We make orthopaedic walking aids and sell them to clinics through dealers. Clinics ask for a powered walking frame, worn on the legs and trunk, for gait training after stroke or spinal cord injury.

1. Hips and knees are powered; ankles are not. The wearer balances on crutches.
2. Wearers weigh up to 100 kg and measure 340 to 400 mm across the hips, 380 to 480 mm from hip to knee, and 420 to 560 mm from knee to shoe sole. They keep their own shoes, up to 105 mm wide.
3. One therapist refits the frame to the next wearer in ten minutes with ordinary hand tools.
4. Each powered joint gives 35 Nm continuously and 96 Nm peak, at 130°/s.
5. The wearer must also sit on a chair: hips bend 95° forward and 15° back, knees 100°.
6. The toes must not drag in swing. In stance the frame limits the shin's forward lean, at an angle the therapist sets between 0 and 20°.
7. On a stop command or loss of power, hips and knees hold a raised leg.
8. At the widest setting: at most 680 mm across the hips, so that crutches swing past, and through an 850 mm door.
9. A helper walks behind and may lift with 400 N.
10. Mass 20 kg with battery. An hour's training per charge. Below 60 V DC at all times.
11. Indoor use, wiped with disinfectant. Trunk padding comes off for washing. IEC 80601-2-78 applies.
12. Dealers do the repairs: one spare drive should serve any powered joint.
13. 100 a year, at a factory cost of 14,000 euros or less. No single part may need more than 2,000 euros of tooling, and our deburring bowl takes pieces up to 300 mm long.

# The design

**What the joints must carry**

The wearer stands on their own legs, so the frame carries itself and the joint moments. In gait, the worst static hip load is a long leg held 40° forward with the knee straight. A 100 kg wearer's leg weighs about 16 kg, with its centre 0.45 m below the hip: 16 × 9.81 × 0.45 × sin 40° = 45 Nm. The frame's own leg, 7.9 kg at about 0.48 m, adds 24 Nm. So 69 Nm must be held, inside the 96 Nm peak.

The ankle has the other hard case. If the wearer can't hold it, 1,000 N at the ball of the foot, 101 mm ahead of the ankle, tips the shin forward with 101 Nm. A stop has to take that.

**A drive that stays flat against the leg**

A motor in line with its reducer is simplest. But 21 mm of reducer, 100 of motor, 20 of brake and a cover make the frame about 770 mm across the hips at the widest setting. The brief allows 680. I lay the motor along the limb and turn the corner with gears. The module then ends 57.5 mm outside its base plate's inner face, and the hips measure 599 mm at the widest.

For the corner I take a spur pinion of 14 teeth on a crown wheel of 58. Bevel gears need both wheels set axially; here only the crown needs a shim. A flat strain wave set of 80:1 follows, for 331:1 in all. At an assumed 65% efficiency, 0.2 Nm from the motor gives 43 Nm, and the motor is rated at 0.23. The set is rated at 44 Nm with a 96 Nm peak. A 50:1 set would ask the motor for 35 / (207 × 0.65) = 0.26 Nm, which it can't sustain. At 150°/s the motor turns at 8,290 rpm, under its rated 8,400.

One crossed roller ring, 70 × 86 × 8, carries the joint in all directions; two spaced ball bearings would cost depth. The link's boss clamps the inner ring against a 1.5 mm lip on the output flange. Six M5 screws at about 7 kN each pull 42 kN, so the lip shears at 42,000 / (π × 70 × 1.5) = 127 MPa. With bending I estimate 360 MPa there, so I make the flange of hardened and tempered 42CrMo4. The same preload passes torque by friction: 42 kN × 0.15 = 6.3 kN, against 96 / 0.036 = 2.7 kN needed at the ring's faces.

A spring-applied brake sits on each motor. Its 0.25 Nm is 83 Nm at the joint: above the 69 Nm to be held, below the reducer's 96. A lug on the base plate, running in a groove of the link's disc, gives metal stops at 108° and 21° for the hip and 112° and 2° for the knee.

The same drive serves all four joints. The cover, the T-nut and the link differ. Complete bought actuators would save work, but component sets in our own gear case suit the cost aim better.

**Lengths that a therapist can set**

Telescoping tubes rattle, and pin holes give steps. Each base plate has a 10 mm slot instead, in which a T-nut is drawn tight by two M6 screws through the link, with ticks every 5 mm. The shank's 60 mm tongue takes 96 Nm as a couple of about 2.4 kN over 40 mm. Hip to knee runs from 370 to 490 mm, knee to shoe from 404 to 574.

Base plates and links are 7075-T6, milled from plate: strong for its mass, and without tooling. Two ribs, 11 mm above the plate, stiffen the base plate sideways, and two prongs of the gear case take over their moment. Base plates, thigh links and struts are all over 300 mm long, too long for the bowl, so a chamfer mill breaks their edges. The back plate, at 314 mm, needs the same.

At the pelvis two bent arms slide in one milled channel across the back. Each ends in a tongue that passes the other's, so both lie in one 8 mm layer. Clear width between the arms is 304 to 444 mm. The clamp screws stay in reach between the backpack's two lids.

**An ankle without a motor**

The strut runs on past the ankle pin to a round tail, 23 mm lower. A sprung plunger presses the tail toward an M20 stop screw. The spring, 19.5 N/mm, is compressed 9 mm with the foot level: 175 N × 23 mm = 4 Nm to lift the toes. The screw sets the forward lean from 0 to 20°. In stance it takes 101 Nm / 23 mm = 4.4 kN, more at 20° where the lever shortens. The strut's neck above the tail, 14.5 × 11 mm, then sees about 105 MPa.

The foot plate is 4 mm thick, for a low step, with a keel that makes it 10 between ankle bracket, heel and ball. At equal width, bare 4 mm plate would see six times the bending stress. The keel lies in the midsole and adds no height. Ratchet straps hold the wearer's own shoe.

**Covers, cuffs and trunk**

At 100 sets a year, and with that tooling limit, moulds are out. Covers and the backpack's shell are printed in PA12. Cuff shells, shin arms, heel cups and the battery strap are cut and bent from aluminium sheet and plate. The trunk pads hang on the belts by channels closed with flaps, and come off for washing once the flaps are lifted. The back cushion sits on hook and loop tape and pulls off.

**Power, and what happens when it stops**

A pack of thirteen pairs of cells in series gives 46.8 V, 54.6 V charged; a chopper burns braking energy above 56 V. The stop button opens a line that alone feeds the brakes and the motor relay and enables the gate drivers. The brakes therefore close whatever the firmware does, and hold up to 83 Nm; that a raised leg asks for no more rests on the control's limit. In each leg one cable runs from backpack to hip drive and a second from there to the knee drive, gripped by a gland at every end. At the knee the second bows outward, clear of the fold.

**Putting it together, and taking it apart**

Each drive is built and shimmed on the bench: first the crown's backlash, then the shaft's end float, then a ground spacer for the output bearing. Feet are pinned to struts, links bolted to drives, and the legs hung on the back frame. Cables are plugged in before the covers close. A dealer changes a drive by opening its cover, glands and plugs, six disc screws and two clamp screws; the thigh cuff comes off too at a hip, the shin cuff at a knee.

**Check against the brief**

- Body sizes: met, with the ranges above, each reaching past the brief's by 10 mm or more at both ends. Shoes: met, 120 mm between the binding's walls, less about 7 for strap and rivet heads, so 113 for shoes of 105.
- Refit in ten minutes: to be tested; twelve clamp screws, and two ankle stops with their lock screws, take four key sizes.
- 35 Nm and 130°/s: met on paper, with 43 and 150; the assumed efficiency, the motor's heat under its cover and the speed on a low battery are to be tested. 96 Nm: missed at the hips. Nor is it shown for the drives: 0.45 × 331 × 0.65 = 97 Nm leaves nothing for a lower efficiency, so the motor's peak torque must be settled once that is measured. At the hips, the opposed torques also twist the cross beam. I estimate 400 to 460 MPa at its slot ends at the widest setting, against a yield of 503, and 3.4° of twist at rated torque. To be tested; this is the weakest spot. If the beam fails the wearer can fall, so its floor must be thicker, by an amount worked out for peak torque and daily cycles, at some cost in mass. The model that follows has neither this nor a new route for the knee cables; both hold up its release.
- Sitting: the angles are met, 108° for 95, 21° for 15 and 112° for 100. Backpack and handle stand out behind, so the fit on chairs with a backrest is to be tested.
- Toe lift and lean stop: the stop's range is met, 0 to 20°; the toe lift isn't shown. The lift falls from 4 Nm with the foot level to 0.5 at the 20° stop, so heavy shoes may not rise all the way there. The weight of foot, shoe and foot plate must be worked out against it, and the spring made stronger if it falls short. The ankle pin, at about 175 MPa, and the foot plate, at an estimated 90 MPa beside the bracket, are to be tested under 1,000 N. A pin that bends can bring the wearer down, and 303 stainless steel yields at some 240 MPa: so the pin is of hardened 17-4PH, which yields above 700.
- Holding: met in gait, 83 Nm against 69. Missed for a straight leg raised past about 50°: held level, it asks for 108 Nm. The reducer's 96 rules out a brake for that, so the control must limit the hip's lift and the knee's straightening together, which isn't in the model yet. It must keep a raised leg's load at the hip to 75 Nm, which ends a straight leg's lift at 44°: 108 × sin 44° = 75. Whether the 8 Nm left under 83 cover heavy legs and weak brakes is to be tested.
- Width: met at the hips, with 599 mm; missed over the knee cables, with about 730, and whether crutches clear those is to be tested. A hooked crutch can cause a fall, so the cables must run within 680 mm, on a route still to be worked out and tried through the knee's full bend at the shortest and the longest thigh. The 850 mm door is met, with the same 730.
- Helper's 400 N: handle and screws are sound (400 × 86 / 2 / 7 = 2.5 kN on each pair of M5, preloaded to about 14; about 25 MPa in the handle's legs, which yield at 276). The path through the belts is to be tested.
- Mass: missed. 7.2 + 2 × (3.6 + 3.0 + 1.3) = 23.0 kg. Four drives with brakes are the price of holding without power. I see no cheap way to save 3.0 kg: will the buyer accept 23.0, plus what the beam gains?
- One hour: to be tested; 281 Wh allows 280 W on average.
- Below 60 V: met by design, with the chopper at 56 V; to be confirmed under hard braking.
- Washing: met for the trunk pads in front, and for the back cushion, which glue would keep on the frame: four strips of hook and loop tape hold it. Whether the tape's own glue stays on the cushion's cloth in the wash is to be tested. The back plate has no window behind the power board, since one there would lay live parts bare with the cushion off. Wiping the other foam and webbing, and the vented covers: to be tested. The bare aluminium needs a coating that bears disinfectant; the model has none yet. IEC 80601-2-78: to be tested.
- One spare drive: met, after changing cover and T-nut; the drive board and the motor must come off to reach the nut.
- Tooling: no piece that we make needs a mould or a press tool; the drilling jigs are still to be costed against 2,000 euros a part.
- Cost: not costed; before release it must be, against the 14,000 euros. The repeated drive, the component reducers and the absence of moulds serve it.

The shank also gives sideways, by an estimated 9 mm for 100 N at the sole at its longest setting. That stays open: how much the gait bears must be settled, and if it is less, the strut must be thicker than its 11 mm.

design.py (build123d, millimetres) builds the pieces and their assembly, and ends with product, the parts list, where each made piece names the folder of its shop programs. Its other words: bodies: what moves as one, the first standing still; joins: how the copies of a body hold; joints: a tree, each at 0 in the pose drawn; stops: copies that meet at the end of a range; couples: gears, screws, belts and cables; followers: pushed along until they touch; springs: their two ends; cables: drawn only; order: each copy with the way it comes from, and how far; show: about six seconds of the product at work; carries: the load of its use; yearly: how many are made in a year; spec: the ratings, loads, sizes and flows of such a product; drives: what moves each axis; tools: tool points with their payload; balances: it walks, flies, swims or balances. Part 1 of 4:

FILE: design.py
"""Lower limb rehabilitation exoskeleton: four alike drives at hips and knees, sprung ankles, links and pelvis set by hand."""
import functools
import math
from collections import namedtuple

from build123d import *


# ---- Skeleton and pose. The wearer faces -x; side -1 is the left.
THIGH, SHANK, ANKLE_HIGH, HALF_WIDTH = 400, 480, 50, 202
THIGH_LEAN = {-1: 15, 1: 13.5}
LEFT_SHANK_LEAN = -4
HIP_RANGE, KNEE_RANGE, ANKLE_RANGE = (-21, 108), (-2, 112), (-25, 20)  # from the straight leg to the metal stops; the gait slows down short of them
WIDTH_RANGE, THIGH_RANGE, SHANK_RANGE = (-30, 40), (-30, 90), (-110, 60)

# ---- Drive module. Origin on the joint axis at the base plate's inner face; Z outward, Y up the limb, X rearward on the left leg.
HEAD_R, BODY_R, BLEND_R, TAIL_Y = 55, 43, 100, -267
PLATE_T = 6
CASE_PCD, CASE_SCREWS = 97, 8
SLOT_W, SLOT_TOP, SLOT_END = 10, -65, -295
BOSS_R, STOP_W, STOP_DEEP, STOP_PLAY, LUG_ARC = 37, 4.3, 8, 0.25, 30  # the joint disc's boss, and the groove round it in which the base plate's lug runs
TICK_X, TICK_W, TICK_DEEP = 9, 1, 0.2
TICKS = [(-60 - 5 * k, 3 if k % 2 else 6) for k in range(35)]  # Y and length: the link's end reads its setting on them
COVER_TOP, COVER_WALL, ROOF_SHARE = 54.5, 2.2, 1.2
COVER_ROWS = [(6, 0, 0), (16, 0.1, 0), (26, 1, 1), (35, 3, 3), (43, 7, 6), (49, 12.5, 10), (53, 18.5, 15), (COVER_TOP, 26, 22)]  # height, inset, and what the tail recedes more
COVER_BOSSES = [(x, y) for y in (-56, -272) for x in (-33, 33)]
VENT_FIRST, VENT_PITCH, VENTS = -152, 8, 9
CAP_D, CAP_HOLE = 54, 48
RIB_W, RIB_TOP = 5, 17
RIB_PATH = [(17, -56), (17, -90), (31.5, -213), (31.5, -263)]  # two ribs stiffen the base plate sideways: under the motor, then round the board
GLAND_D, GLAND_PITCH, GLAND_THREAD, GLAND_HOLE, GLAND_NUT = 12.5, 1.27, 8, 12.8, 2.8  # PG7: hole and lock nut pass an XT30 plug
GLAND_Y, GLAND_BOSS, GLAND_WALL, LEG_CABLE = -76, 17, 5, 6.5
INLET_Z, INLET_INSET = 26, 0.4  # where the hip's cable enters its cover
SHOULDER_Z, SHOULDER_INSET = 39, 4.2  # where the knee's cable leaves and enters the covers
LEAD_Z, LEAD_HOLE = 11, 6.5  # passes the sole lead's plug

# ---- Gearing
RING_BORE, RING_OUT, RING_Z, RING_W = 70, 86, 4, 8  # crossed roller ring RA7008
FLANGE_Z, FLOOR_Z = -3, 4
CLAMP_GAP, RING_NIP = 0.3, 0.04  # the joint disc clears the flange, and so bears on the inner ring alone; the outer ring's spacer stands proud of its room
JOURNAL_R, BEARING_SEAT, FLANGE_R = 4.003, 16.01, RING_BORE / 2 + 0.005  # bearing seats: 8 k5, 16 H7, 70 k5
DISC_SEAT = RING_BORE + 0.04
DOWEL_TIGHT, DOWEL_FREE, DOWEL_LONG, DOWEL_PROUD = 2.98, 3.1, 10, 3
SPLINE_D, SPLINE_Z, SPLINE_TOP, SPLINE_PCD, FLEX_PCD, FLEX_PILOT = 85, 14, 21, 75, 32, 24  # flat strain wave set, size 25
WAVE_RATIO = 80
MODULE, PINION_TEETH, CROWN_TEETH, PINION_SHIFT, BACKLASH = 1, 14, 58, 0.3, 0.12
MOTOR_Z = 31
CROWN_IN, CROWN_OUT, CROWN_HUB, CROWN_BACK = 28.5, 32.5, 31, 42.5
CROWN_TIP = MOTOR_Z + MODULE * (PINION_TEETH / 2 + PINION_SHIFT - 0.9)
CROWN_SECTIONS, CROWN_ROOT_R = (28, 29.5, 31, 33), 0.52
CASE_TOP, NOSE_END, PINION_SEAT = 46.3, -61, -46
CASE_R, CASE_RIM, NOSE_W = 52, 18, 56
PRONG_W, PRONG_END, PRONG_SEAT = 8, -88, 16.5  # the gear case's two prongs run beside the ribs and take over their moment
PRONG_SCREWS = [(s * (NOSE_W - PRONG_W) / 2, PRONG_END + 5) for s in (-1, 1)]
LOWER_BEARING_Z, UPPER_BEARING_Z, BEARING_W, COLLAR_T = 7, 40, 5, 1.2
SHIM_T = 0.3  # as drawn; chosen from 0.1 to 0.5. The one over the upper bearing sets the crown's backlash, then the one under the lower bearing leaves 0.02 of end float
GENERATOR_Z, CROWN_DISH = LOWER_BEARING_Z + BEARING_W + COLLAR_T, UPPER_BEARING_Z - COLLAR_T
KEYS_Z, KEY_LONG, KEYSEAT_FLOOR, KEYWAY_TOP, SHAFT_FLAT = (17, 35), 6, 3.2, 6.4, 3.4
MOUNT_LONG, MOUNT_SCREW_X = 29, 24
MOTOR_D, MOTOR_LONG, MOTOR_PILOT, MOTOR_PCD, BRAKE_LONG = 40, 100, 22, 31, 20
COUPLING_Y, COUPLING_LONG, SET_SCREWS = -58, 26, (8, 20)
SPACER_H = 6.5
DRIVE_BOARD, DRIVE_BOARD_Y, BOARD_EDGE, BOARD_T = (56, 72), -252, 4, 1.6
DRIVE_PLUGS = {"motor": (-8, 30), "brake": (16, 30.5), "power in": (22, 19), "power out": (22, 4), "bus in": (24, -8.5), "bus out": (24, -21.5), "halls": (-23, -17), "encoder": (-10, -31), "sole": (8, -31)}
ENCODER_PLUG = (0, -8)
ENCODER_BOARD, ENCODER_HOLES, ENCODER_Z = (36, 22), [(-14, 0), (14, 0)], 50
ROD_SEAT, MAGNET_Z, MAGNET_T = 6, 45.5, 2.5  # the magnet is 0.8 under the chip on the board's underside

# ---- Links
LINK_T, LINK_W, DISC_R, DISC_PCD = 12, 42, 42.5, 60
DISC_GAP = 1  # between a joint disc and the base plate that turns past it
NECK_W, NECK_TOP, NECK_STEP, DISC_RAISE = 32, 165, 86, 1
THIGH_NUT = (SLOT_TOP + THIGH_RANGE[0], SLOT_END + THIGH_RANGE[1])  # ends of the T-nuts along the module
SHANK_NUT = (SLOT_TOP + SHANK_RANGE[0], SLOT_END + SHANK_RANGE[1])
THIGH_CLAMPS, SHANK_CLAMPS = (-106, -174), (-187, -213)
LAP_TOP, LAP_END = SHANK_NUT[0] + 5, -308
SLIDE_T, STRUT_T = 6, 11  # the strut lies on the slide at its full thickness, and the clamp screws pass through both
STRUT_IN = -SLIDE_T - STRUT_T
LAP_SCREWS = [(x, -238 - 20 * k) for k in range(4) for x in (-14, 14)]
STRUT_END_R = 13

# ---- Ankle and foot, about the ankle axis
SOLE_T, FOOT_T, FOOT_W, FOOT_MID = 10, 4, 128, -93
KEEL_T, KEEL_ROOT_R = 6, 3  # from the bracket to heel and ball the foot plate is so much thicker, let into the sole
KEEL = [(-30, -101, 4), (58, -101, 4), (58, -60, 8), (92, -60, 8), (92, 14, 14), (-46, 14, 14), (-46, -20, 20), (-30, -60, 20)]  # its corners: forward, inward of the foot's middle, radius
HEEL_X, BALL_X, TOE_LONG, TOE_RISE, ROCKER_R = 58, -101, 66, 13, 100
FOOT_TOP = SOLE_T + FOOT_T - ANKLE_HIGH
FORK_X, FORK_Z, FORK_TOP, FORK_W, FORK_GAP, FORK_SLOT = (-58, 34), STRUT_IN + STRUT_T / 2, -8, 25, 13.2, (-23, 21)
LEDGE_TOP, LEDGE_W = -17, 33
CAM_Y, CAM_R, WAIST_R = -23, 10, 6.5  # the strut's round tail, between plunger and stop screw
STOP_M, STOP_LONG, ANKLE_SET, LOCK_X, LOCK_LONG = 20, 20, 10, 27, 6  # the stop screw is set to end the shank's forward lean at 10 degrees
SPRING_SEAT, PLUNGER_HEAD = -55, 3
SPRING_D, SPRING_WIRE, SPRING_FREE, SPRING_COILS = 17, 2.6, 51, 8  # 19.5 N/mm: it lifts the toe with 4 N m, and with 7.6 at the stop
FORK_SCREWS = [(x, z) for x in (-44, 16) for z in (-12.5, 12.5)]  # X, and Z from the fork's middle
RAIL_T, RAIL_HALF = 2, 62
RAIL_RIVETS, RIVET_SUNK = [(x, z) for x in (-42, 42) for z in (-85, 6)], 3  # the outer two end in the keel
HEEL_RIVET_X, HEEL_RIVETS_Y = 17, (-3, 17)
STRAP_PIVOT, STRAP_LEAN = (-62, -13), 21  # both instep straps lean alike
TOE_LUG = [(-110, -14), (-96, -14)]
FILM_T, SOLE_LEAD = 0.3, (-16, FORK_Z - 18)  # X, Z: where the lead goes down to the force film

# ---- Cuffs
THIGH_CUFF_Y, THIGH_CUFF_SCREWS = THIGH_CLAMPS[1], [(x, y) for x in (-14, 0) for y in (-42, 42)]
SHIN_Y, SHIN_TILT, SHIN_FRONT, SHIN_MID = -157, -8, -68, 88
SHIN_SCREWS = [(x, s * y) for x, y in ((-32, 22), (-37, 8)) for s in (-1, 1)]
SHELL_SCREWS = [(SHIN_MID + y, z) for y in (-9, 9) for z in (-6.5, 6.5)]  # countersunk flush inside the shin shell
SHIN_STRAPS_Z, WEB_T = (-39, 39), 1.5

# ---- Pelvis, about the hip axis
ARM_Y, ARM_H, ARM_T, ARM_R, ARM_FRONT, ARM_BACK, ARM_END = 138, 56, 8, 64, -38, 136, 0
TONGUE_ROOT, TONGUE_EDGE = 65, (-4, 5)  # each arm ends in a tongue that passes the other's: its edge at root and tip
BLOCK_X, BLOCK_Y, BLOCK_OUT, BLOCK_FRONT, BLOCK_BEVEL = (-20, 38), (110, 194), 16, -17, 5
HIP_SCREWS = [(x, ARM_Y + y) for x in (-8, 8) for y in (-17, 17)]
UPRIGHT_X, UPRIGHT_W, UPRIGHT_TOP, UPRIGHT_SCREWS = -2, 22, 296, (173, 187)
PAD_T, UPPER_PAD_FRONT, LOWER_PAD_FRONT, PAD_RIM, PAD_RECESS = 25, -38, -46, 12, 2
SLEEVE_W, SLEEVE_DEEP = 54, 8  # the belts run through the pads' fronts, with 15 of foam between them and the wearer
BELT_Y, BELT_W, BELT_LAYER, EYE_BAR, EYE_W, EYE_R = 262, 50, WEB_T + 0.2, 6, 6, 2
ANCHOR_EYE, UPRIGHT_EYE = -56, -25  # the front of the bar round which a belt is sewn
ANCHOR_T, UPRIGHT_T, ANCHOR_SCREWS = 11, 10, [(-29, -20), (-29, 20)]
WIDTH_SCREWS, WIDTH_ROW = (8, 70), 14  # from the middle of the back, and off the arm's middle

# ---- Backpack. Origin at hip height on the back plate's front; X to the wearer's right, Y up, Z rearward.
PACK_X, PACK_WALL, BACK_T, FRAME_H, LID_TOP, LID_GAP = 120, 2.5, 4, 27, 60, 44
PACK_CORNERS = [(104, -33), (125, 100), (125, 238), (98, 287)]
PACK_BOSSES = [(s * x, y) for x, y in ((96, -24), (116, 92), (116, 184), (93, 277)) for s in (-1, 1)]
PACK_HOLE = 3.8  # the lids' M3 screws pass the frame with room for the scatter of two sintered pieces
BEAM_HALF, BEAM_LIP, BEAM_BACK = 120, 8, 32
BEAM_SCREWS = [(x, ARM_Y + s * (ARM_H + BEAM_LIP) / 2) for x in (-60, 0, 60) for s in (-1, 1)]
GUIDE_HALF, GUIDE_W, GUIDE_PLAY, GUIDE_SCREW_X = 84, 10, 0.15, 72
GUIDE_ROWS = [ARM_Y + s * (ARM_H - GUIDE_W) / 2 for s in (-1, 1)]
GUIDE_SCREWS = [(s * GUIDE_SCREW_X, y) for s in (-1, 1) for y in GUIDE_ROWS]
HANDLE_Y, HANDLE_T, HANDLE_X, HANDLE_LEG, HANDLE_TIP = 201, 14, 90, 24, 128
HANDLE_SCREWS = [(s * HANDLE_X + d, HANDLE_Y) for s in (-1, 1) for d in (-6, 6)]
EAR_POCKET, EAR_POCKET_R, EAR_FLOOR = (23, 30), 6.5, BEAM_BACK - 10  # the handle's screws bear on the floor of a pocket in each ear of the beam
BATTERY, BATTERY_Y, BATTERY_SCREWS = (172, 112, 40), 46, [(x, y) for x in (-103, 103) for y in (45, 71)]
BATTERY_SOCKET, LEAD_NOTCHES = (-BATTERY[0] / 2, 44, 9), [(-92, -1, 20), (-30, 1, 40)]  # notches: X, lower or upper lip, width
POWER_BOARD, POWER_AT, MAIN_BOARD, MAIN_AT = (84, 84), (-30, 228), (54, 70), (45, 228)
POWER_PLUGS = {"battery": (-24, -35), "left leg": (13, -37.5), "right leg": (26, -37.5), "charger": (-37, 2), "switch": (-36, 18), "stop": (36, 24), "main": (36, 8)}
MAIN_PLUGS = {"supply": (-21, 8), "left bus": (-10, -30), "right bus": (8, -30)}
VOLTS, MOTOR_PEAK_A, BRAKE_OHMS = 46.8, 9.6, 460
ANTENNA_AT = (0, PACK_CORNERS[-1][1] - PACK_WALL, 21)
FUSE_AT, SWITCH_AT, STOP_BUTTON_AT, PACK_GLAND = (-13, -20), (205, 14), (30, 232), (66, 184)

CORE = {3: 2.5, 4: 3.3, 5: 4.2, 6: 5.0, 20: 17.5}  # tap drills
PITCH = {3: 0.5, 4: 0.7, 5: 0.8, 6: 1.0, 20: 2.5}
CLEAR = {3: 3.4, 4: 4.5, 5: 5.5, 6: 6.6}
EDGE_BREAK = 0.3  # at 45 degrees, on base plates, thigh links, struts and the back plate, which are too long to tumble
LOW = (Align.CENTER, Align.CENTER, Align.MIN)


def sin(degrees):
    return math.sin(math.radians(degrees))


def cos(degrees):
    return math.cos(math.radians(degrees))


def tan(degrees):
    return math.tan(math.radians(degrees))


def circle_of(pcd, count, first=0):
    return [(pcd / 2 * cos(first + 360 * k / count), pcd / 2 * sin(first + 360 * k / count)) for k in range(count)]


def board_holes(size, at=(0, 0)):
    return [(at[0] + a * (size[0] / 2 - BOARD_EDGE), at[1] + b * (size[1] / 2 - BOARD_EDGE)) for a in (-1, 1) for b in (-1, 1)]


SIDES, HAND = (-1, 1), {-1: "left", 1: "right"}
HIP_X = SHANK * sin(LEFT_SHANK_LEAN) + THIGH * sin(THIGH_LEAN[-1])
HIP_Z = ANKLE_HIGH + SHANK * cos(LEFT_SHANK_LEAN) + THIGH * cos(THIGH_LEAN[-1])
SHANK_LEAN = {s: -math.degrees(math.acos((HIP_Z - ANKLE_HIGH - THIGH * cos(THIGH_LEAN[s])) / SHANK)) for s in SIDES}


# ================================================================ Features
def turned(profile):
    """A body of revolution about Z from (radius, z) points."""
    with BuildPart() as part:
        with BuildSketch(Plane.XZ):
            Polygon(*profile, align=None)
        revolve(axis=Axis.Z)
    return part.part


def ring(bore, outside, z0, z1):
    return turned([(bore / 2, z0), (outside / 2, z0), (outside / 2, z1), (bore / 2, z1)])


def plain(d, deep):
    return [(0, 0), (d / 2, 0), (d / 2, deep), (0, deep)]


def seat(d, deep):
    """A fitting bore with its lead-in."""
    return [(0, 0), (d / 2 + 0.4, 0), (d / 2, 0.4), (d / 2, deep), (0, deep)]


def tapped(m, deep):
    """A blind thread, with the tap drill's hole beyond it."""
    r, end = CORE[m] / 2, deep + 2 * PITCH[m]
    return [(0, 0), (m / 2, 0), (m / 2, deep), (r, deep), (r, end), (0, end + 0.364 * r)]


def countersunk(m, deep):
    r, head = CLEAR[m] / 2, 1.12 * m
    return [(0, 0), (head, 0), (r, head - r), (r, deep), (0, deep)]


def counterbored(m, deep, bore, bore_deep):
    return [(0, 0), (bore / 2, 0), (bore / 2, bore_deep), (CLEAR[m] / 2, bore_deep), (CLEAR[m] / 2, deep), (0, deep)]


def holes(form, mouths, into):
    """Cuts a hole of that form into the part being built at each mouth."""
    tool = turned(form)
    add([Plane(mouth, z_dir=into).location * tool for mouth in mouths], mode=Mode.SUBTRACT)


def on(points, z):
    return [(x, y, z) for x, y in points]


UP, DOWN = (0, 0, 1), (0, 0, -1)

# A formed strip: where its middle line starts and heads, its thickness, and its steps: a straight length, or (angle to the left, inside radius).
Strip = namedtuple("Strip", "start heading t steps")


def walk(strip):
    """Each step of a strip with the point and heading at which it starts."""
    at, heading = Vector(*strip.start), strip.heading
    for step in strip.steps:
        yield step, at, heading
        if isinstance(step, tuple):
            angle, inside = step
            chord = 2 * (inside + strip.t / 2) * abs(sin(angle / 2))
            at, heading = at + Vector(cos(heading + angle / 2), sin(heading + angle / 2)) * chord, heading + angle
        else:
            at = at + Vector(cos(heading), sin(heading)) * step
    yield None, at, heading


def strip_section(strip):
    """The strip seen on its edge."""
    stations = list(walk(strip))
    sides = [[at + Vector(-sin(h), cos(h)) * (s * strip.t / 2) for _, at, h in stations] for s in (1, -1)]
    with BuildSketch() as section:
        with BuildLine():
            for points in sides:
                for (step, _, h), a, b in zip(stations, points, points[1:]):
                    if isinstance(step, tuple):
                        TangentArc(a, b, tangent=(cos(h), sin(h)))
                    else:
                        Line(a, b)
            Line(sides[0][0], sides[1][0])
            Line(sides[0][-1], sides[1][-1])
        make_face()
    return section.sketch


def end_corners(part, strip, ends=(0, -1)):
    """The edges through the thickness at the strip's ends."""
    spots = [list(walk(strip))[k][1] for k in ends]
    return ShapeList(e for e in part.edges() if any(math.hypot(e.center().X - p.X, e.center().Y - p.Y) < 0.01 for p in spots))


def formed(strip, width, corner=0):
    with BuildPart() as part:
        extrude(strip_section(strip), amount=width / 2, both=True)
        if corner:
            fillet(end_corners(part, strip), corner)
    return part.part


# ================================================================ Drive module
def module_outline(inset=0, recede=0):
    """Round head, waist, straight body and round tail, drawn in by inset."""
    head, body, tail = HEAD_R - inset, BODY_R - inset, TAIL_Y + recede
    waist = -math.sqrt((HEAD_R + BLEND_R) ** 2 - (BODY_R + BLEND_R) ** 2)
    x, y = (v * head / (HEAD_R + BLEND_R) for v in (BODY_R + BLEND_R, waist))
    with BuildSketch() as outline:
        with BuildLine():
            ThreePointArc((x, y), (0, head), (-x, y))
            for s in (-1, 1):
                TangentArc((s * body, waist), (s * x, y), tangent=(0, 1))
                Line((s * body, waist), (s * body, tail))
            ThreePointArc((-body, tail), (0, tail - body), (body, tail))
        make_face()
    return outline.sketch


@functools.cache
def cover_body(wall=0):
    """The cover's skin, or with wall the room inside it."""
    sections = []
    for k, (z, inset, recede) in enumerate(COVER_ROWS):
        a, b = COVER_ROWS[max(k - 1, 0)], COVER_ROWS[min(k + 1, len(COVER_ROWS) - 1)]
        slope = math.degrees(math.atan2(b[1] - a[1], b[0] - a[0]))
        height = z - ROOF_SHARE * wall * sin(slope) if k else z - bool(wall)
        sections.append(Pos(0, 0, height) * module_outline(inset + wall * cos(slope), recede).face())
    with BuildPart() as part:
        loft(sections)
    return part.part


def on_shoulder(y, heading, tilt):
    r = BODY_R - SHOULDER_INSET
    return Plane((r * cos(heading), y + r * sin(heading), SHOULDER_Z), z_dir=(cos(heading) * cos(tilt), sin(heading) * cos(tilt), sin(tilt)))


HIP_IN = Plane((BODY_R - INLET_INSET, GLAND_Y, INLET_Z), z_dir=(cos(8), 0, sin(8)))
HIP_OUT, KNEE_IN = on_shoulder(TAIL_Y + SHOULDER_INSET, -60, 37), on_shoulder(GLAND_Y, 0, 27)  # both lean outward, so the cable bows clear of the folding knee


@functools.cache
def cover_shell():
    with BuildPart() as room:
        add(cover_body(COVER_WALL))
        with BuildSketch():  # screw bosses, each tied to the wall by a rib
            for x, y in COVER_BOSSES:
                with Locations((x, y)):
                    Circle(4)
                with Locations((x * 1.3, y)):
                    Rectangle(20, 5)
        extrude(amount=COVER_TOP, mode=Mode.SUBTRACT)
    with BuildPart() as part:
        add(cover_body())
        add(room.part, mode=Mode.SUBTRACT)
        holes(plain(4, 8), on(COVER_BOSSES, PLATE_T), UP)
        holes(plain(CAP_HOLE, 8), [(0, 0, COVER_TOP + 1)], DOWN)
        with BuildSketch(Plane.YZ):
            with Locations(*[(VENT_FIRST - VENT_PITCH * k, 29) for k in range(VENTS)]):
                RectangleRounded(3, 18, 1)
        extrude(amount=HEAD_R, both=True, mode=Mode.SUBTRACT)
    return part.part


def gland_seats(*mouths):
    """A boss with two flat faces, and its hole, at each mouth of the cover being built."""
    for mouth in mouths:
        add(mouth.location * ring(0, GLAND_BOSS, -GLAND_WALL, 0))
        holes(plain(GLAND_HOLE, GLAND_WALL + 2), [mouth.offset(1).origin], -mouth.z_dir)


@functools.cache
def make_thigh_cover_left():
    with BuildPart() as part:
        add(cover_shell())
        gland_seats(HIP_IN, HIP_OUT)
    return part.part


@functools.cache
def make_shank_cover_left():
    with BuildPart() as part:
        add(cover_shell())
        gland_seats(KNEE_IN)
        holes(plain(LEAD_HOLE, 8), [(0, TAIL_Y - BODY_R - 2, LEAD_Z)], (0, 1, 0))  # way out for the sole's lead
    return part.part


def other_hand(piece, about=Plane.YZ):
    with BuildPart() as part:
        add(piece.mirror(about))
    return part.part


def make_thigh_cover_right():
    return other_hand(make_thigh_cover_left())


def make_shank_cover_right():
    return other_hand(make_shank_cover_left())


def make_joint_cap():
    r, spigot = CAP_D / 2, CAP_HOLE / 2 - 0.2
    with BuildPart() as part:
        with BuildSketch(Plane.XZ):
            with BuildLine():
                Polyline((0, 3), (0, 0.8), (spigot - 2, 0.4), (spigot - 2, -2.5), (spigot - 0.6, -2.5), (spigot, -1.9), (spigot, 0), (r, 0))
                RadiusArc((r, 0), (r - 2.5, 2.5), -2.5)
                Line((r - 2.5, 2.5), (r - 5, 1.8))
                TangentArc((0, 3), (r - 5, 1.8), tangent=(1, 0))
            make_face()
        revolve(axis=Axis.Z)
    return part.part


SHIN_FRAME = Pos(0, SHIN_Y, 0) * Rot(0, 0, SHIN_TILT)
CASE_DOWEL, SPLINE_DOWEL, DISC_DOWEL = circle_of(CASE_PCD, 1, 67.5), [(0, SPLINE_PCD / 2)], [(0, -22)]
STOP_R = BOSS_R + STOP_W / 2


def stop_arc(first, last, wide):
    """A round-ended arc about the joint axis, between two angles from down the limb."""
    with BuildSketch() as arc:
        SlotArc(Edge.make_circle(STOP_R, start_angle=first - 90, end_angle=last - 90), wide)
    return arc.sketch


def make_base_plate():
    cuff_holes = [(SHIN_FRAME * Pos(x, y)).position for x, y in SHIN_SCREWS]
    with BuildPart() as part:
        extrude(module_outline(), amount=PLATE_T, dir=UP)
        with BuildSketch():  # the length slide's slot
            with Locations((0, (SLOT_TOP + SLOT_END) / 2)):
                SlotOverall(SLOT_TOP - SLOT_END, SLOT_W, rotation=90)
            Circle(BOSS_R + STOP_PLAY)
        extrude(amount=PLATE_T, mode=Mode.SUBTRACT)
        extrude(stop_arc(-LUG_ARC / 2, LUG_ARC / 2, STOP_W - 2 * STOP_PLAY), amount=STOP_DEEP - 0.5, dir=DOWN)
        for s in SIDES:
            with BuildSketch(Plane.XY.offset(PLATE_T)):
                with BuildLine():
                    FilletPolyline(*[(s * x, y) for x, y in RIB_PATH], radius=80)
                    offset(amount=RIB_W / 2)
                make_face()
            extrude(amount=RIB_TOP - PLATE_T, dir=UP)
        with BuildSketch():
            for y, long in TICKS:
                with Locations((TICK_X + long / 2, y)):
                    SlotCenterToCenter(long, TICK_W)
        extrude(amount=TICK_DEEP, mode=Mode.SUBTRACT)
        holes(plain(DOWEL_FREE, DOWEL_PROUD + 0.5), on(CASE_DOWEL, PLATE_T), DOWN)
        holes(plain(80, PLATE_T - RING_Z + 0.5), [(0, 0, PLATE_T)], DOWN)
        holes(seat(RING_OUT, PLATE_T - RING_Z), [(0, 0, PLATE_T)], DOWN)
        holes(counterbored(4, PLATE_T, 7.5, 4), on(circle_of(CASE_PCD, CASE_SCREWS), 0), UP)
        holes(countersunk(3, PLATE_T), on(COVER_BOSSES, 0), UP)
        holes(plain(3, PLATE_T), on(board_holes(DRIVE_BOARD, (0, DRIVE_BOARD_Y)), 0), UP)
        holes(plain(4, PLATE_T), on(PRONG_SCREWS, 0), UP)
        holes(plain(5, PLATE_T), [(s * p.X, p.Y, 0) for p in cuff_holes for s in (-1, 1)], UP)
    return part.part


SPLINE_SCREWS = circle_of(SPLINE_PCD, 12, 15)
FLEX_SCREWS = circle_of(FLEX_PCD, 12, 15)
DISC_SCREWS = circle_of(DISC_PCD, 6, 90)
MOTOR_SCREWS = circle_of(MOTOR_PCD, 4, 45)
BRAKE_SCREWS = circle_of(MOTOR_PCD, 2)
MOUNT_SCREWS = [(-MOUNT_SCREW_X, 0), (MOUNT_SCREW_X, 0)]


def make_gear_case():
    with BuildPart() as part:
        for r, top, nose in ((CASE_R, CASE_RIM, 0), (45.5, 25, NOSE_W), (41.5, 37, NOSE_W), (37, 44, 26), (37, CASE_TOP, 0)):
            with BuildSketch(Plane.XY.offset(top)):
                Circle(r)
            extrude(amount=PLATE_T - top)
            if nose:
                with BuildSketch(Plane.XY.offset(top)) as step:
                    Circle(r)
                    Rectangle(nose, -NOSE_END, align=(Align.CENTER, Align.MAX))
                    fillet([v for v in step.vertices() if NOSE_END + 1 < v.Y < -1], 7.5)
                extrude(amount={25: -7, 37: -12, 44: -7}[top])
        with BuildSketch(Plane.XY.offset(PLATE_T)) as prongs:
            Circle(CASE_R)
            with Locations(*[(x, 0) for x, _ in PRONG_SCREWS]):
                Rectangle(PRONG_W, -PRONG_END, align=(Align.CENTER, Align.MAX))
            fillet([v for v in prongs.vertices() if PRONG_END + 1 < v.Y < -1], 6.5)
        extrude(amount=CASE_RIM - PLATE_T)
        with Locations((0, PRONG_END, PRONG_SEAT)):
            Box(NOSE_W, 20, CASE_RIM, align=LOW, mode=Mode.SUBTRACT)
        holes(plain(CLEAR[4], PRONG_SEAT - PLATE_T), on(PRONG_SCREWS, PLATE_T), UP)
        with BuildSketch(Plane.XY.offset(CASE_TOP)):
            with Locations(*ENCODER_HOLES):
                Circle(3.5)
        extrude(amount=ENCODER_Z - CASE_TOP)
        holes(seat(RING_OUT, SPLINE_Z - PLATE_T), [(0, 0, PLATE_T)], UP)
        holes(plain(SPLINE_D, SPLINE_TOP - SPLINE_Z), [(0, 0, SPLINE_Z)], UP)
        holes(plain(68, UPPER_BEARING_Z - SPLINE_TOP), [(0, 0, SPLINE_TOP)], UP)
        add(ring(21, 68, UPPER_BEARING_Z, CROWN_BACK + 1), mode=Mode.SUBTRACT)
        holes(seat(BEARING_SEAT, BEARING_W + SHIM_T), [(0, 0, UPPER_BEARING_Z)], UP)  # bearing 688 and its shim
        holes(plain(13, 1), [(0, 0, CASE_TOP)], DOWN)
        holes(plain(17, 33), [(0, NOSE_END, MOTOR_Z)], (0, 1, 0))
        holes(seat(19, PINION_SEAT - NOSE_END), [(0, NOSE_END, MOTOR_Z)], (0, 1, 0))  # two bearings 698
        holes(tapped(4, 10), [(x, NOSE_END, MOTOR_Z) for x, _ in MOUNT_SCREWS], (0, 1, 0))
        holes(tapped(4, 9.2), on(circle_of(CASE_PCD, CASE_SCREWS)[6:7], PLATE_T), UP)
        holes(plain(4, 12), [p for k, p in enumerate(on(circle_of(CASE_PCD, CASE_SCREWS), PLATE_T)) if k != 6], UP)
        holes(tapped(3, 5.2), on(SPLINE_SCREWS, SPLINE_TOP), UP)
        holes(plain(DOWEL_FREE, DOWEL_PROUD + 0.5), on(SPLINE_DOWEL, SPLINE_TOP), UP)
        holes(plain(DOWEL_TIGHT, 12), on(CASE_DOWEL, PLATE_T), UP)
        holes(plain(3, 7), on(ENCODER_HOLES, ENCODER_Z), DOWN)
    return part.part


RING_TOP, PILOT_R = RING_Z + RING_W, FLEX_PILOT / 2 - 0.01
FLANGE_OUTSIDE = [(FLANGE_R - 0.5, FLANGE_Z), (FLANGE_R, FLANGE_Z + 0.5), (FLANGE_R, RING_TOP), (37, RING_TOP), (37, RING_TOP + 1.5)]


def make_output_flange():  # from hardened and tempered bar: its lip clamps the output bearing's inner ring; it runs enclosed, in grease
    with BuildPart() as part:
        add(turned([(0, FLANGE_Z), *FLANGE_OUTSIDE, (32.5, RING_TOP + 1.5), (32.5, FLOOR_Z), (PILOT_R, FLOOR_Z), (PILOT_R, RING_TOP - 0.5), (PILOT_R - 0.5, RING_TOP), (0, RING_TOP)]))
        holes(seat(BEARING_SEAT, BEARING_W + SHIM_T), [(0, 0, RING_TOP)], DOWN)  # bearing 688 and its shim
        holes(plain(13, RING_TOP - ROD_SEAT), [(0, 0, RING_TOP)], DOWN)
        holes(plain(DOWEL_TIGHT, 7), on(DISC_DOWEL, FLANGE_Z), UP)
        holes(plain(3, 9), [(0, 0, FLANGE_Z)], UP)
        holes(plain(4, 7), on(FLEX_SCREWS, FLANGE_Z), UP)
        holes(plain(5, 7), on(DISC_SCREWS, FLANGE_Z), UP)
    return part.part


SPACER_RING = (81.5, RING_OUT - 0.1, SPLINE_Z - RING_TOP + RING_NIP)


def make_spacer_ring():  # a matched shim: ground for each drive to the room measured on its case, plate and bearing, plus the nip, within 0.01
    return ring(*SPACER_RING[:2], 0, SPACER_RING[2])


SHAFT_BORE = 4.5
SHAFT_LOWER = [(3.6, LOWER_BEARING_Z), (JOURNAL_R, LOWER_BEARING_Z + 0.4), (JOURNAL_R, GENERATOR_Z + 0.1), (4.59, GENERATOR_Z + 0.1), (4.99, GENERATOR_Z + 0.5), (4.99, SPLINE_TOP), (7, SPLINE_TOP)]
SHAFT_UPPER = [(3.6, 45), (JOURNAL_R, 44.6), (JOURNAL_R, CROWN_DISH - 0.1), (4.59, CROWN_DISH - 0.1), (4.99, CROWN_DISH - 0.5), (4.99, CROWN_HUB), (7, CROWN_HUB)]


def make_cross_shaft():  # hollow for the encoder rod
    with BuildPart() as part:
        add(turned([(SHAFT_BORE / 2, LOWER_BEARING_Z), *SHAFT_LOWER, *SHAFT_UPPER[::-1], (SHAFT_BORE / 2, 45)]))
        with BuildSketch(Plane.YZ.offset(KEYSEAT_FLOOR)):  # keyseats, DIN 6885 3 x 3
            with Locations(*[(0, z) for z in KEYS_Z]):
                SlotOverall(KEY_LONG, 3, rotation=90)
        extrude(amount=3, mode=Mode.SUBTRACT)
    return part.part


COLLAR, COLLAR_BORE = [(5.2, 0), (5.2, 0.5), (6.5, 0.5), (6.5, COLLAR_T)], 8.1


def make_thrust_collar():  # holds a hub against its shoulder, from a bearing's inner ring
    return turned([(COLLAR_BORE / 2, 0), *COLLAR, (COLLAR_BORE / 2, COLLAR_T)])


def make_key():
    with BuildPart() as part:
        with BuildSketch(Plane.YZ.offset(KEYSEAT_FLOOR)):
            SlotOverall(KEY_LONG, 3, rotation=90)
        extrude(amount=3)
    return part.part


PITCH_R = MODULE * PINION_TEETH / 2
BASE_R = PITCH_R * cos(20)


def pressure_angle(r):
    return math.degrees(math.acos(min(BASE_R / r, 1)))


def half_tooth(r, backlash=0):
    """Half the angle that a tooth of the pinion spans at that radius."""
    at_pitch = (MODULE * (math.pi / 2 + 2 * PINION_SHIFT * tan(20)) - backlash) / (2 * PITCH_R)
    return math.degrees(at_pitch + tan(20) - tan(pressure_angle(r))) - 20 + pressure_angle(r)


def crown_flank(radius):
    """The flank that the pinion generates at that radius of the crown: the gap's half width at the tip, its angle from upright, and the depth at which the root's arc begins."""
    rolling = radius * PINION_TEETH / CROWN_TEETH
    angle = pressure_angle(rolling)
    half = rolling * math.radians(half_tooth(rolling)) + (rolling - CROWN_TIP + MOTOR_Z) * tan(angle) + 0.02
    return half, angle, (half - CROWN_ROOT_R) / tan(angle)


def crown_gap():
    with BuildPart() as gap:
        for radius in CROWN_SECTIONS:
            half, angle, depth = crown_flank(radius)
            x, z, mouth = CROWN_ROOT_R, CROWN_TIP + depth, half + 0.2 * tan(angle)
            with BuildSketch(Plane.YZ.offset(radius)):
                with BuildLine():
                    Polyline((x, z), (mouth, CROWN_TIP - 0.2), (-mouth, CROWN_TIP - 0.2), (-x, z))
                    ThreePointArc((-x, z), (0, z + CROWN_ROOT_R), (x, z))
                make_face()
        loft(ruled=True)
    return gap.part


CROWN_WEB, CROWN_HUB_R, CROWN_DISH_R = 40, 14, 11.5


def make_crown_wheel():  # face gear; its teeth look toward the base plate
    gap = crown_gap()
    with BuildPart() as part:
        add(turned([(0, CROWN_HUB), (CROWN_HUB_R, CROWN_HUB), (CROWN_HUB_R, CROWN_WEB), (CROWN_IN, CROWN_WEB), (CROWN_IN, CROWN_TIP), (CROWN_OUT, CROWN_TIP), (CROWN_OUT, CROWN_BACK),
                    (CROWN_DISH_R, CROWN_BACK), (CROWN_DISH_R, CROWN_DISH), (0, CROWN_DISH)]))
        holes(seat(10, 9), [(0, 0, CROWN_HUB)], UP)
        with Locations((KEYWAY_TOP / 2, 0, CROWN_HUB)):  # keyway, DIN 6885
            Box(KEYWAY_TOP, 3, 9, align=LOW, mode=Mode.SUBTRACT)
        with PolarLocations(0, CROWN_TEETH, start_angle=-90):
            add(gap, mode=Mode.SUBTRACT)
    return part.part


PINION_TIP_R = MODULE * (PINION_TEETH / 2 + 1 + PINION_SHIFT)
PINION_FACE, PINION_END, FLAT_FROM = (27.5, 34), 70, 61  # distances from the joint axis
PINION_JOURNALS = [(JOURNAL_R, -PINION_SEAT), (JOURNAL_R, -COUPLING_Y), (4, -COUPLING_Y), (4, PINION_END - 0.5)]
PINION_SHAFT = [(PINION_TIP_R, PINION_FACE[1]), (5.5, PINION_FACE[1]), (5.5, -PINION_SEAT), *PINION_JOURNALS, (3.5, PINION_END)]


def pinion_outline():
    def point(r, tooth, side):
        a = 360 * tooth / PINION_TEETH + side * half_tooth(r, BACKLASH)
        return r * cos(a), r * sin(a)

    root_r = PINION_TIP_R - 2.25 * MODULE
    radii = [BASE_R + (PINION_TIP_R - BASE_R) * (k / 4) ** 2 for k in range(5)]
    with BuildSketch() as outline:
        with BuildLine():
            for tooth in range(PINION_TEETH):
                for side in (-1, 1):
                    Line(point(root_r, tooth, side), point(BASE_R, tooth, side))
                    Spline(*[point(r, tooth, side) for r in radii])
                RadiusArc(point(PINION_TIP_R, tooth, -1), point(PINION_TIP_R, tooth, 1), -PINION_TIP_R)
                RadiusArc(point(root_r, tooth, 1), point(root_r, tooth + 1, -1), -root_r)
        make_face()
    return outline.sketch


def make_pinion():  # along its own Z
    with BuildPart() as part:
        extrude(Pos(0, 0, PINION_FACE[0]) * pinion_outline(), amount=PINION_FACE[1] - PINION_FACE[0], dir=UP)
        add(turned([(0, PINION_FACE[1]), *PINION_SHAFT[1:], (0, PINION_END)]))
        with Locations((SHAFT_FLAT + 1, 0, FLAT_FROM)):
            Box(2, 8, PINION_END - FLAT_FROM, align=LOW, mode=Mode.SUBTRACT)
    return part.part


COUPLING = [(5.5, 0), (5.5, 3.5), (8, 3.5), (8, COUPLING_LONG)]
COUPLING_BORE = 8.02


def make_coupling():
    with BuildPart() as part:
        add(turned([(0, 0), *COUPLING, (0, COUPLING_LONG)]))
        holes(seat(COUPLING_BORE, COUPLING_LONG / 2), [(0, 0, 0)], UP)
        holes(seat(COUPLING_BORE, COUPLING_LONG / 2), [(0, 0, COUPLING_LONG)], DOWN)
        holes(plain(4, 6), [(8, 0, z) for z in SET_SCREWS], (-1, 0, 0))
    return part.part


def make_motor_mount():  # Z from the gear case's nose toward the motor, Y outward
    with BuildPart() as part:
        Cylinder(MOTOR_D / 2, MOUNT_LONG, align=LOW)
        with BuildSketch() as flange:
            Circle(MOTOR_D / 2)
            RectangleRounded(56, 14, 3)
            fillet([v for v in flange.vertices() if abs(abs(v.Y) - 7) < 0.01 and abs(v.X) < 20], 6.2)
        extrude(amount=8)
        add(ring(0, 18.96, -3, 0))  # its spigot holds the pinion's bearings
        holes(plain(16.6, 3), [(0, 0, -3)], UP)
        holes(plain(18, MOUNT_LONG), [(0, 0, 0)], UP)
        holes(seat(MOTOR_PILOT, 2.5), [(0, 0, MOUNT_LONG)], DOWN)
        holes(counterbored(3, MOUNT_LONG, 6.2, MOUNT_LONG - 5), on(MOTOR_SCREWS, 0), UP)
        holes(plain(CLEAR[4], 8), on(MOUNT_SCREWS, 0), UP)
        holes(plain(5.5, 14), [(0, MOTOR_D / 2, NOSE_END - COUPLING_Y + z) for z in SET_SCREWS], (0, -1, 0))
    return part.part


ROD_SLOT = 1.2
ENCODER_ROD = [(1.2, 1), (1.5, 1.3), (1.5, 4.9), (1.15, 4.9), (1.15, ROD_SEAT), (2, ROD_SEAT), (2, MAGNET_Z)]


def make_encoder_rod():  # carries the output's angle through the cross shaft
    with BuildPart() as part:
        add(turned([(0, 1), *ENCODER_ROD, (0, MAGNET_Z)]))
        with Locations((0, 0, MAGNET_Z - ROD_SLOT)):  # for a screwdriver
            Box(6, ROD_SLOT, ROD_SLOT, align=LOW, mode=Mode.SUBTRACT)
    return part.part


def circuit_board(size, screws, pegs=()):
    with BuildPart() as part:
        with BuildSketch():
            Rectangle(*size)
            with Locations(*screws):
                Circle(1.6, mode=Mode.SUBTRACT)
            for peg in pegs:
                with Locations(peg):
                    Circle(1.2, mode=Mode.SUBTRACT)
        extrude(amount=BOARD_T)
    return part.part


def make_drive_board():
    return circuit_board(DRIVE_BOARD, board_holes(DRIVE_BOARD))


def make_encoder_board():
    return circuit_board(ENCODER_BOARD, ENCODER_HOLES)


def make_main_board():
    return circuit_board(MAIN_BOARD, board_holes(MAIN_BOARD))


def make_power_board():
    return circuit_board(POWER_BOARD, board_holes(POWER_BOARD), [FUSE_AT])


# ================================================================ Links
def joint_disc(neck_w, neck_top, blend, swing):
    """The disc that is bolted to a drive's output. Its boss clamps the bearing, and the ends of its groove stop the module's swing about Z."""
    beyond = LUG_ARC / 2 - math.degrees(STOP_PLAY / STOP_R)
    with BuildPart() as part:
        with BuildSketch(Plane.XY.offset(-LINK_T)) as outline:
            Circle(DISC_R)
            Rectangle(neck_w, neck_top, align=(Align.CENTER, Align.MIN))
            fillet([v for v in outline.vertices() if 1 < v.Y < DISC_R], blend)
            fillet(outline.vertices().group_by(Axis.Y)[-1], 5)
        extrude(amount=LINK_T - DISC_GAP)
        extrude(stop_arc(swing[0] - beyond, swing[1] + beyond, STOP_W), amount=STOP_DEEP, dir=DOWN, mode=Mode.SUBTRACT)
        with BuildSketch(Plane.XY.offset(-DISC_GAP)):
            Circle(BOSS_R)
        extrude(amount=RING_Z + DISC_GAP)
        holes(plain(DOWEL_FREE, DOWEL_PROUD + 0.5), on(DISC_DOWEL, FLANGE_Z), DOWN)
        holes(seat(DISC_SEAT, RING_Z - FLANGE_Z + CLAMP_GAP), [(0, 0, RING_Z)], DOWN)
        holes(counterbored(5, LINK_T, 9.5, 5.5), on(DISC_SCREWS, -LINK_T), UP)
    return part.part


@functools.cache
def make_hip_bracket_left():
    with BuildPart() as part:
        add(joint_disc(NECK_W, NECK_TOP, 35, (-HIP_RANGE[1], -HIP_RANGE[0])))
        extrude(part.faces().sort_by(Axis.Z)[0], amount=DISC_RAISE)  # the disc stands proud of the neck's top by a step
        with Locations((0, NECK_STEP, -LINK_T)):
            Box(NECK_W, NECK_TOP, DISC_RAISE, align=(Align.CENTER, Align.MIN, Align.MAX), mode=Mode.SUBTRACT)
        holes(plain(CLEAR[6], LINK_T), on(HIP_SCREWS, -LINK_T), UP)
    return part.part


def make_hip_bracket_right():
    return other_hand(make_hip_bracket_left())


@functools.cache
def make_thigh_link_left():  # about the knee axis
    top = THIGH + THIGH_NUT[0] + 5
    with BuildPart() as part:
        add(joint_disc(LINK_W, top, 12, KNEE_RANGE))
        with BuildSketch(Plane.XY.offset(-DISC_GAP)) as face:  # the face that is clamped to the base plate
            with Locations((0, top)):
                Rectangle(LINK_W, top - 60, align=(Align.CENTER, Align.MAX))
            fillet(face.vertices(), 5)
        extrude(amount=DISC_GAP)
        with BuildSketch():
            with Locations((0, THIGH + sum(THIGH_NUT) / 2)):
                SlotOverall(THIGH_NUT[0] - THIGH_NUT[1] + 0.1, SLOT_W, rotation=90)
        extrude(amount=-2, mode=Mode.SUBTRACT)
        with BuildSketch():
            with Locations((0, 94)):
                SlotOverall(56, 8, rotation=90)
        extrude(amount=-3, mode=Mode.SUBTRACT)
        holes(plain(5.5, 5), [(-10, 82, 0)], DOWN)
        holes(countersunk(6, LINK_T), [(0, THIGH + y, -LINK_T) for y in THIGH_CLAMPS], UP)
        holes(plain(5, LINK_T), [(x, THIGH + THIGH_CUFF_Y + y, 0) for x, y in THIGH_CUFF_SCREWS], DOWN)
    return part.part


def make_thigh_link_right():
    return other_hand(make_thigh_link_left())


def t_nut(ends, screws):  # its tongue runs in the slot and keys into the link
    long = ends[0] - ends[1]
    with BuildPart() as part:
        with BuildSketch(Plane((0, sum(ends) / 2, PLATE_T))):
            RectangleRounded(24, long, 4)
        extrude(amount=3)
        with BuildSketch(Plane((0, sum(ends) / 2, PLATE_T))):
            SlotOverall(long, SLOT_W - 0.1, rotation=90)
        extrude(amount=-PLATE_T - 1.6)
        holes(plain(6, 12), [(0, y, PLATE_T + 3) for y in screws], DOWN)
    return part.part


def make_thigh_nut():
    return t_nut(THIGH_NUT, THIGH_CLAMPS)


def make_shank_nut():
    return t_nut(SHANK_NUT, SHANK_CLAMPS)


def make_shank_slide():  # keyed to the T-nut and screwed to the strut, it runs on the base plate
    with BuildPart() as part:
        with BuildSketch():
            with Locations((0, LAP_TOP)):
                RectangleRounded(LINK_W, LAP_TOP - LAP_END, 5, align=(Align.CENTER, Align.MAX))
            with Locations((0, sum(SHANK_NUT) / 2)):
                SlotOverall(SHANK_NUT[0] - SHANK_NUT[1] + 0.1, SLOT_W, rotation=90, mode=Mode.SUBTRACT)
            with Locations((0, (SHANK_NUT[1] + LAP_END) / 2)):
                SlotOverall(SHANK_NUT[1] - LAP_END - 12, 16, rotation=90, mode=Mode.SUBTRACT)
        extrude(amount=-SLIDE_T)
        holes(plain(4, SLIDE_T), on(LAP_SCREWS, 0), DOWN)
    return part.part


LEAD_HOLE_Y = -395


def make_shank_strut():
    pin, tail = Vector(0, -SHANK), Vector(0, CAM_Y - SHANK)
    to_pin, to_tail = STRUT_END_R + WAIST_R, CAM_R + WAIST_R
    drop = (to_pin ** 2 - to_tail ** 2 + CAM_Y ** 2) / (2 * CAM_Y)
    with BuildPart() as part:
        with BuildSketch(Plane.XY.offset(STRUT_IN)) as outline:
            with BuildLine():
                for s in (-1, 1):
                    waist = pin + Vector(s * math.sqrt(to_pin ** 2 - drop ** 2), drop)
                    upper, lower = pin + (waist - pin) * (STRUT_END_R / to_pin), tail + (waist - tail) * (CAM_R / to_tail)
                    Polyline((0, LAP_TOP), (s * LINK_W / 2, LAP_TOP), (s * LINK_W / 2, LAP_END - 25), (s * STRUT_END_R, -SHANK))
                    RadiusArc((s * STRUT_END_R, -SHANK), upper, s * STRUT_END_R)
                    RadiusArc(upper, lower, -s * WAIST_R)
                    RadiusArc(lower, tail - Vector(0, CAM_R), s * CAM_R)
            make_face()
            fillet([v for v in outline.vertices() if v.Y > LAP_TOP - 1 and abs(v.X) > 1], 5)
        extrude(amount=STRUT_T)
        with BuildSketch(Plane.XY.offset(-SLIDE_T)):  # groove for the sole's lead
            with Locations((0, (LAP_END + LEAD_HOLE_Y - 10) / 2)):
                SlotOverall(LAP_END - LEAD_HOLE_Y, 8, rotation=90)
        extrude(amount=-2, mode=Mode.SUBTRACT)
        holes(plain(7, STRUT_T), [(0, LEAD_HOLE_Y, STRUT_IN)], UP)
        holes(countersunk(4, STRUT_T), on(LAP_SCREWS, STRUT_IN), UP)
        holes(countersunk(6, STRUT_T), [(0, y, STRUT_IN) for y in SHANK_CLAMPS], UP)
        holes(seat(12, STRUT_T), [(0, -SHANK, -SLIDE_T)], DOWN)
    return part.part


# ================================================================ Ankle and foot
SLOT_FLOOR, STOP_THREAD = CAM_Y - CAM_R - 1, FORK_X[1] - CAM_R + 2

def make_ankle_bracket():  # Z from its middle; one bore holds spring, plunger and stop screw
    front, rear = FORK_X
    with BuildPart() as part:
        with BuildSketch() as outline:
            Polygon((front, FOOT_TOP), (rear, FOOT_TOP), (rear, FORK_TOP), (20, FORK_TOP), (13, 13), (-13, 13), (-20, FORK_TOP), (front, FORK_TOP), align=None)
            fillet([v for v in outline.vertices() if abs(v.X) < 21], 8)
            fillet([v for v in outline.vertices() if abs(v.X) > 30 and v.Y > LEDGE_TOP], 3)
        extrude(amount=FORK_W / 2, both=True)
        with Locations((front, FOOT_TOP, 0)):
            Box(rear - front, LEDGE_TOP - FOOT_TOP, LEDGE_W, align=(Align.MIN, Align.MIN, Align.CENTER))
        with BuildSketch(Plane((sum(FORK_SLOT) / 2, SLOT_FLOOR, 0), x_dir=(1, 0, 0), z_dir=(0, 1, 0))):
            SlotOverall(FORK_SLOT[1] - FORK_SLOT[0], FORK_GAP)
        extrude(amount=60, mode=Mode.SUBTRACT)
        holes(plain(CORE[STOP_M], rear - SPRING_SEAT), [(rear, CAM_Y, 0)], (-1, 0, 0))
        holes(plain(STOP_M, STOP_THREAD), [(rear, CAM_Y, 0)], (-1, 0, 0))
        for s in SIDES:
            holes(seat(10, FORK_W / 2), [(0, 0, s * FORK_W / 2)], (0, 0, -s))
        holes(plain(5, LEDGE_W), [(LOCK_X, CAM_Y, LEDGE_W / 2)], DOWN)
        holes(tapped(5, 7.3), [(x, FOOT_TOP, z) for x, z in FORK_SCREWS], (0, 1, 0))
    return part.part


def tail_x(lean):
    """The middle of the strut's tail, when the shank leans so far forward."""
    return -CAM_Y * sin(lean)


def spring_length(lean):
    return tail_x(lean) - CAM_R - PLUNGER_HEAD - SPRING_SEAT


def toe_spring(s):
    return ring(SPRING_D - 2 * SPRING_WIRE, SPRING_D, 0, spring_length(-SHANK_LEAN[s]))


def make_toe_spring_left():
    return toe_spring(-1)


def make_toe_spring_right():
    return toe_spring(1)


PLUNGER_R, PLUNGER_LONG = CORE[STOP_M] / 2 - 0.1, PLUNGER_HEAD + spring_length(ANKLE_RANGE[0])
PLUNGER = [(4.5, PLUNGER_LONG), (5, PLUNGER_LONG - 0.5), (5, PLUNGER_HEAD), (PLUNGER_R, PLUNGER_HEAD)]
PLUNGER_FACE = [(6, 0), (PLUNGER_R, 1)]


def make_plunger():  # its stem guides the spring, and bottoms as the toe-down stop
    return turned([(0, PLUNGER_LONG), *PLUNGER, *PLUNGER_FACE[::-1], (0, 0)])


PIN_GRIP, PIN_R = FORK_W + 0.1, 4.98


def make_ankle_pin():  # from hardened bar: a pin that bends can bring the wearer down
    groove = -PIN_GRIP - 1.1  # for an E-clip DIN 6799 8
    return turned([(0, groove - 1.5), (PIN_R - 0.5, groove - 1.5), (PIN_R, groove - 1), (PIN_R, groove), (4, groove), (4, -PIN_GRIP), (PIN_R, -PIN_GRIP), (PIN_R, 0), (6.5, 0), (6.5, 1.5), (0, 1.5)])


# Foot plate and sole: X forward from the ankle, Y up, Z toward the other foot.
FOOT_PLATE = Strip((-HEEL_X, FOOT_TOP - FOOT_T / 2), 0, FOOT_T, [HEEL_X - BALL_X, (TOE_RISE, ROCKER_R), TOE_LONG])
KEEL_BOTTOM = FOOT_TOP - FOOT_T - KEEL_T
MIDSOLE = Strip((-HEEL_X, KEEL_BOTTOM + KEEL_T / 2), 0, KEEL_T, [HEEL_X - BALL_X, (TOE_RISE, ROCKER_R + FOOT_T), TOE_LONG])
SOLE = Strip((-HEEL_X, (KEEL_BOTTOM - ANKLE_HIGH) / 2), 0, SOLE_T - KEEL_T, [HEEL_X - BALL_X, (TOE_RISE, ROCKER_R + FOOT_T + KEEL_T), TOE_LONG])
FOOT_SCREWS = [(-x, KEEL_BOTTOM, FOOT_MID - FORK_Z - z) for x, z in FORK_SCREWS]
FOOT_RIVETS = [(-z, KEEL_BOTTOM, x) for x, z in RAIL_RIVETS]
UNDER_KEEL = Plane.XZ.offset(-KEEL_BOTTOM)


def keel_outline(grown=0):
    with BuildSketch() as outline:
        Polygon(*[corner[:2] for corner in KEEL], align=None)
        for x, y, radius in KEEL:
            fillet(outline.vertices().sort_by_distance((x, y))[0], radius)
        if grown:
            offset(amount=grown)
    return outline.sketch


def foot_shape(strip):
    edge, tab = -FOOT_W / 2, FOOT_MID - FORK_Z - LEDGE_W / 2 - 7
    middle, long = -sum(FORK_X) / 2, FORK_X[1] - FORK_X[0] + 8
    with BuildPart() as part:
        add(formed(strip, FOOT_W))
        for end, radii in ((-1, (62, 50)), (0, (13, 40))):
            for corner, radius in zip(end_corners(part, strip, [end]).sort_by(Axis.Z), radii):
                fillet(part.edges().sort_by_distance(corner.center())[0], radius)
        with Locations((middle, strip.start[1], tab)):  # the tab under the ankle bracket: it takes the frame's weight straight to the floor
            Box(long, strip.t, edge - tab, align=LOW)
        fillet([e for e in part.edges().filter_by(Axis.Y) if abs(abs(e.center().X - middle) - long / 2) < 0.01], 4)
    return part.part


def keel():
    """With the radius at its root."""
    with BuildPart() as part:
        with BuildSketch(UNDER_KEEL.offset(-KEEL_T)):
            add(keel_outline(KEEL_ROOT_R + 0.5))
        extrude(amount=-1)
        extrude(UNDER_KEEL * keel_outline(), amount=KEEL_T, dir=(0, 1, 0))
        root = part.faces().filter_by(Axis.Y).sort_by(Axis.Y)[1].inner_wires()[0]
        fillet(root.edges(), KEEL_ROOT_R)
    return part.part


@functools.cache
def make_foot_plate_left():
    with BuildPart() as part:
        add(foot_shape(FOOT_PLATE))
        add(keel())
        holes(countersunk(5, KEEL_T + FOOT_T), FOOT_SCREWS, (0, 1, 0))
        holes(plain(4.1, KEEL_T + FOOT_T), FOOT_RIVETS, (0, 1, 0))
        holes(plain(9, RIVET_SUNK), FOOT_RIVETS[:2], (0, 1, 0))
        holes(plain(LEAD_HOLE, KEEL_T + FOOT_T), [(-SOLE_LEAD[0], FOOT_TOP, FOOT_MID - SOLE_LEAD[1])], (0, -1, 0))
    return part.part


def make_foot_plate_right():
    return other_hand(make_foot_plate_left(), Plane.XY)


@functools.cache
def make_midsole_left():  # firm EVA, round the keel
    with BuildPart() as part:
        add(foot_shape(MIDSOLE))
        extrude(UNDER_KEEL * keel_outline(1), amount=KEEL_T, dir=(0, 1, 0), mode=Mode.SUBTRACT)
        holes(plain(9, KEEL_T), FOOT_RIVETS[2:], (0, 1, 0))  # room for rivet heads
    return part.part


def make_midsole_right():
    return other_hand(make_midsole_left(), Plane.XY)


@functools.cache
def make_sole_left():
    with BuildPart() as part:
        add(foot_shape(SOLE))
        holes(plain(11.5, SOLE.t), FOOT_SCREWS, (0, -1, 0))  # the bracket's screws come out through it
    return part.part


def make_sole_right():
    return other_hand(make_sole_left(), Plane.XY)


# Binding: X toward the other foot, Y up, Z rearward.
RAIL_TOP, RAIL_R = 26, 2.5
RAIL_WALL = RAIL_TOP - FOOT_TOP - RAIL_T - RAIL_R
RAIL = Strip((RAIL_T / 2 - RAIL_HALF, RAIL_TOP), -90, RAIL_T, [RAIL_WALL, (90, RAIL_R), 2 * (RAIL_HALF - RAIL_T - RAIL_R), (90, RAIL_R), RAIL_WALL])


def make_binding_rail():
    with BuildPart() as part:
        add(formed(RAIL, 260))
        with BuildSketch(Plane.ZY) as side:  # toe lug, strap plate and heel lug
            Polygon((28, -40), (28, RAIL_TOP), (6, RAIL_TOP), (0, -20), (-42, -20), (-50, 6), (-76, 6), (-82, -18), (-87, -18), (-87, 4), (-121, 4), (-121, -28), (-100, -28), (-100, -40), align=None)
            fillet([v for v in side.vertices() if abs(v.Y - 4) < 0.01], 16)
            fillet([v for v in side.vertices() if v.Y > 5 or abs(v.Y + 20) < 0.01], 8)
            fillet([v for v in side.vertices() if abs(v.Y + 18) < 0.01 or abs(v.Y + 28) < 0.01], 2)
        extrude(amount=RAIL_HALF + 1, both=True, mode=Mode.INTERSECT)
        across = [*STRAP_HOLES, *TOE_LUG, *[(HEEL_RIVET_X, y) for y in HEEL_RIVETS_Y]]
        holes(plain(4.1, 2 * RAIL_HALF), [(-RAIL_HALF, y, z) for z, y in across], (1, 0, 0))
        holes(plain(4.1, RAIL_T), [(x, FOOT_TOP, z) for x, z in RAIL_RIVETS], (0, 1, 0))
    return part.part


HEEL_CUP = Strip((9, -RAIL_HALF - RAIL_T / 2), 0, RAIL_T, [16, (90, 32), 2 * (RAIL_HALF - 32), (90, 32), 16])
HEEL_CUP_Y = 7


def make_heel_cup():  # X rearward, Z up
    with BuildPart() as part:
        add(formed(HEEL_CUP, 52, 8))
        holes(plain(4.1, 2 * RAIL_HALF + 2 * RAIL_T), [(HEEL_RIVET_X, -RAIL_HALF - RAIL_T, y - HEEL_CUP_Y) for y in HEEL_RIVETS_Y], (0, 1, 0))
    return part.part


ARCH_R, ARCH_Y, PAD_FOAM, RAIL_IN = 42.5, 40, 8, RAIL_HALF - RAIL_T
STRAP_RIVETS, BUCKLE_RIVET, BUCKLE_BACK = (0, -9), 32, 3 - RAIL_IN
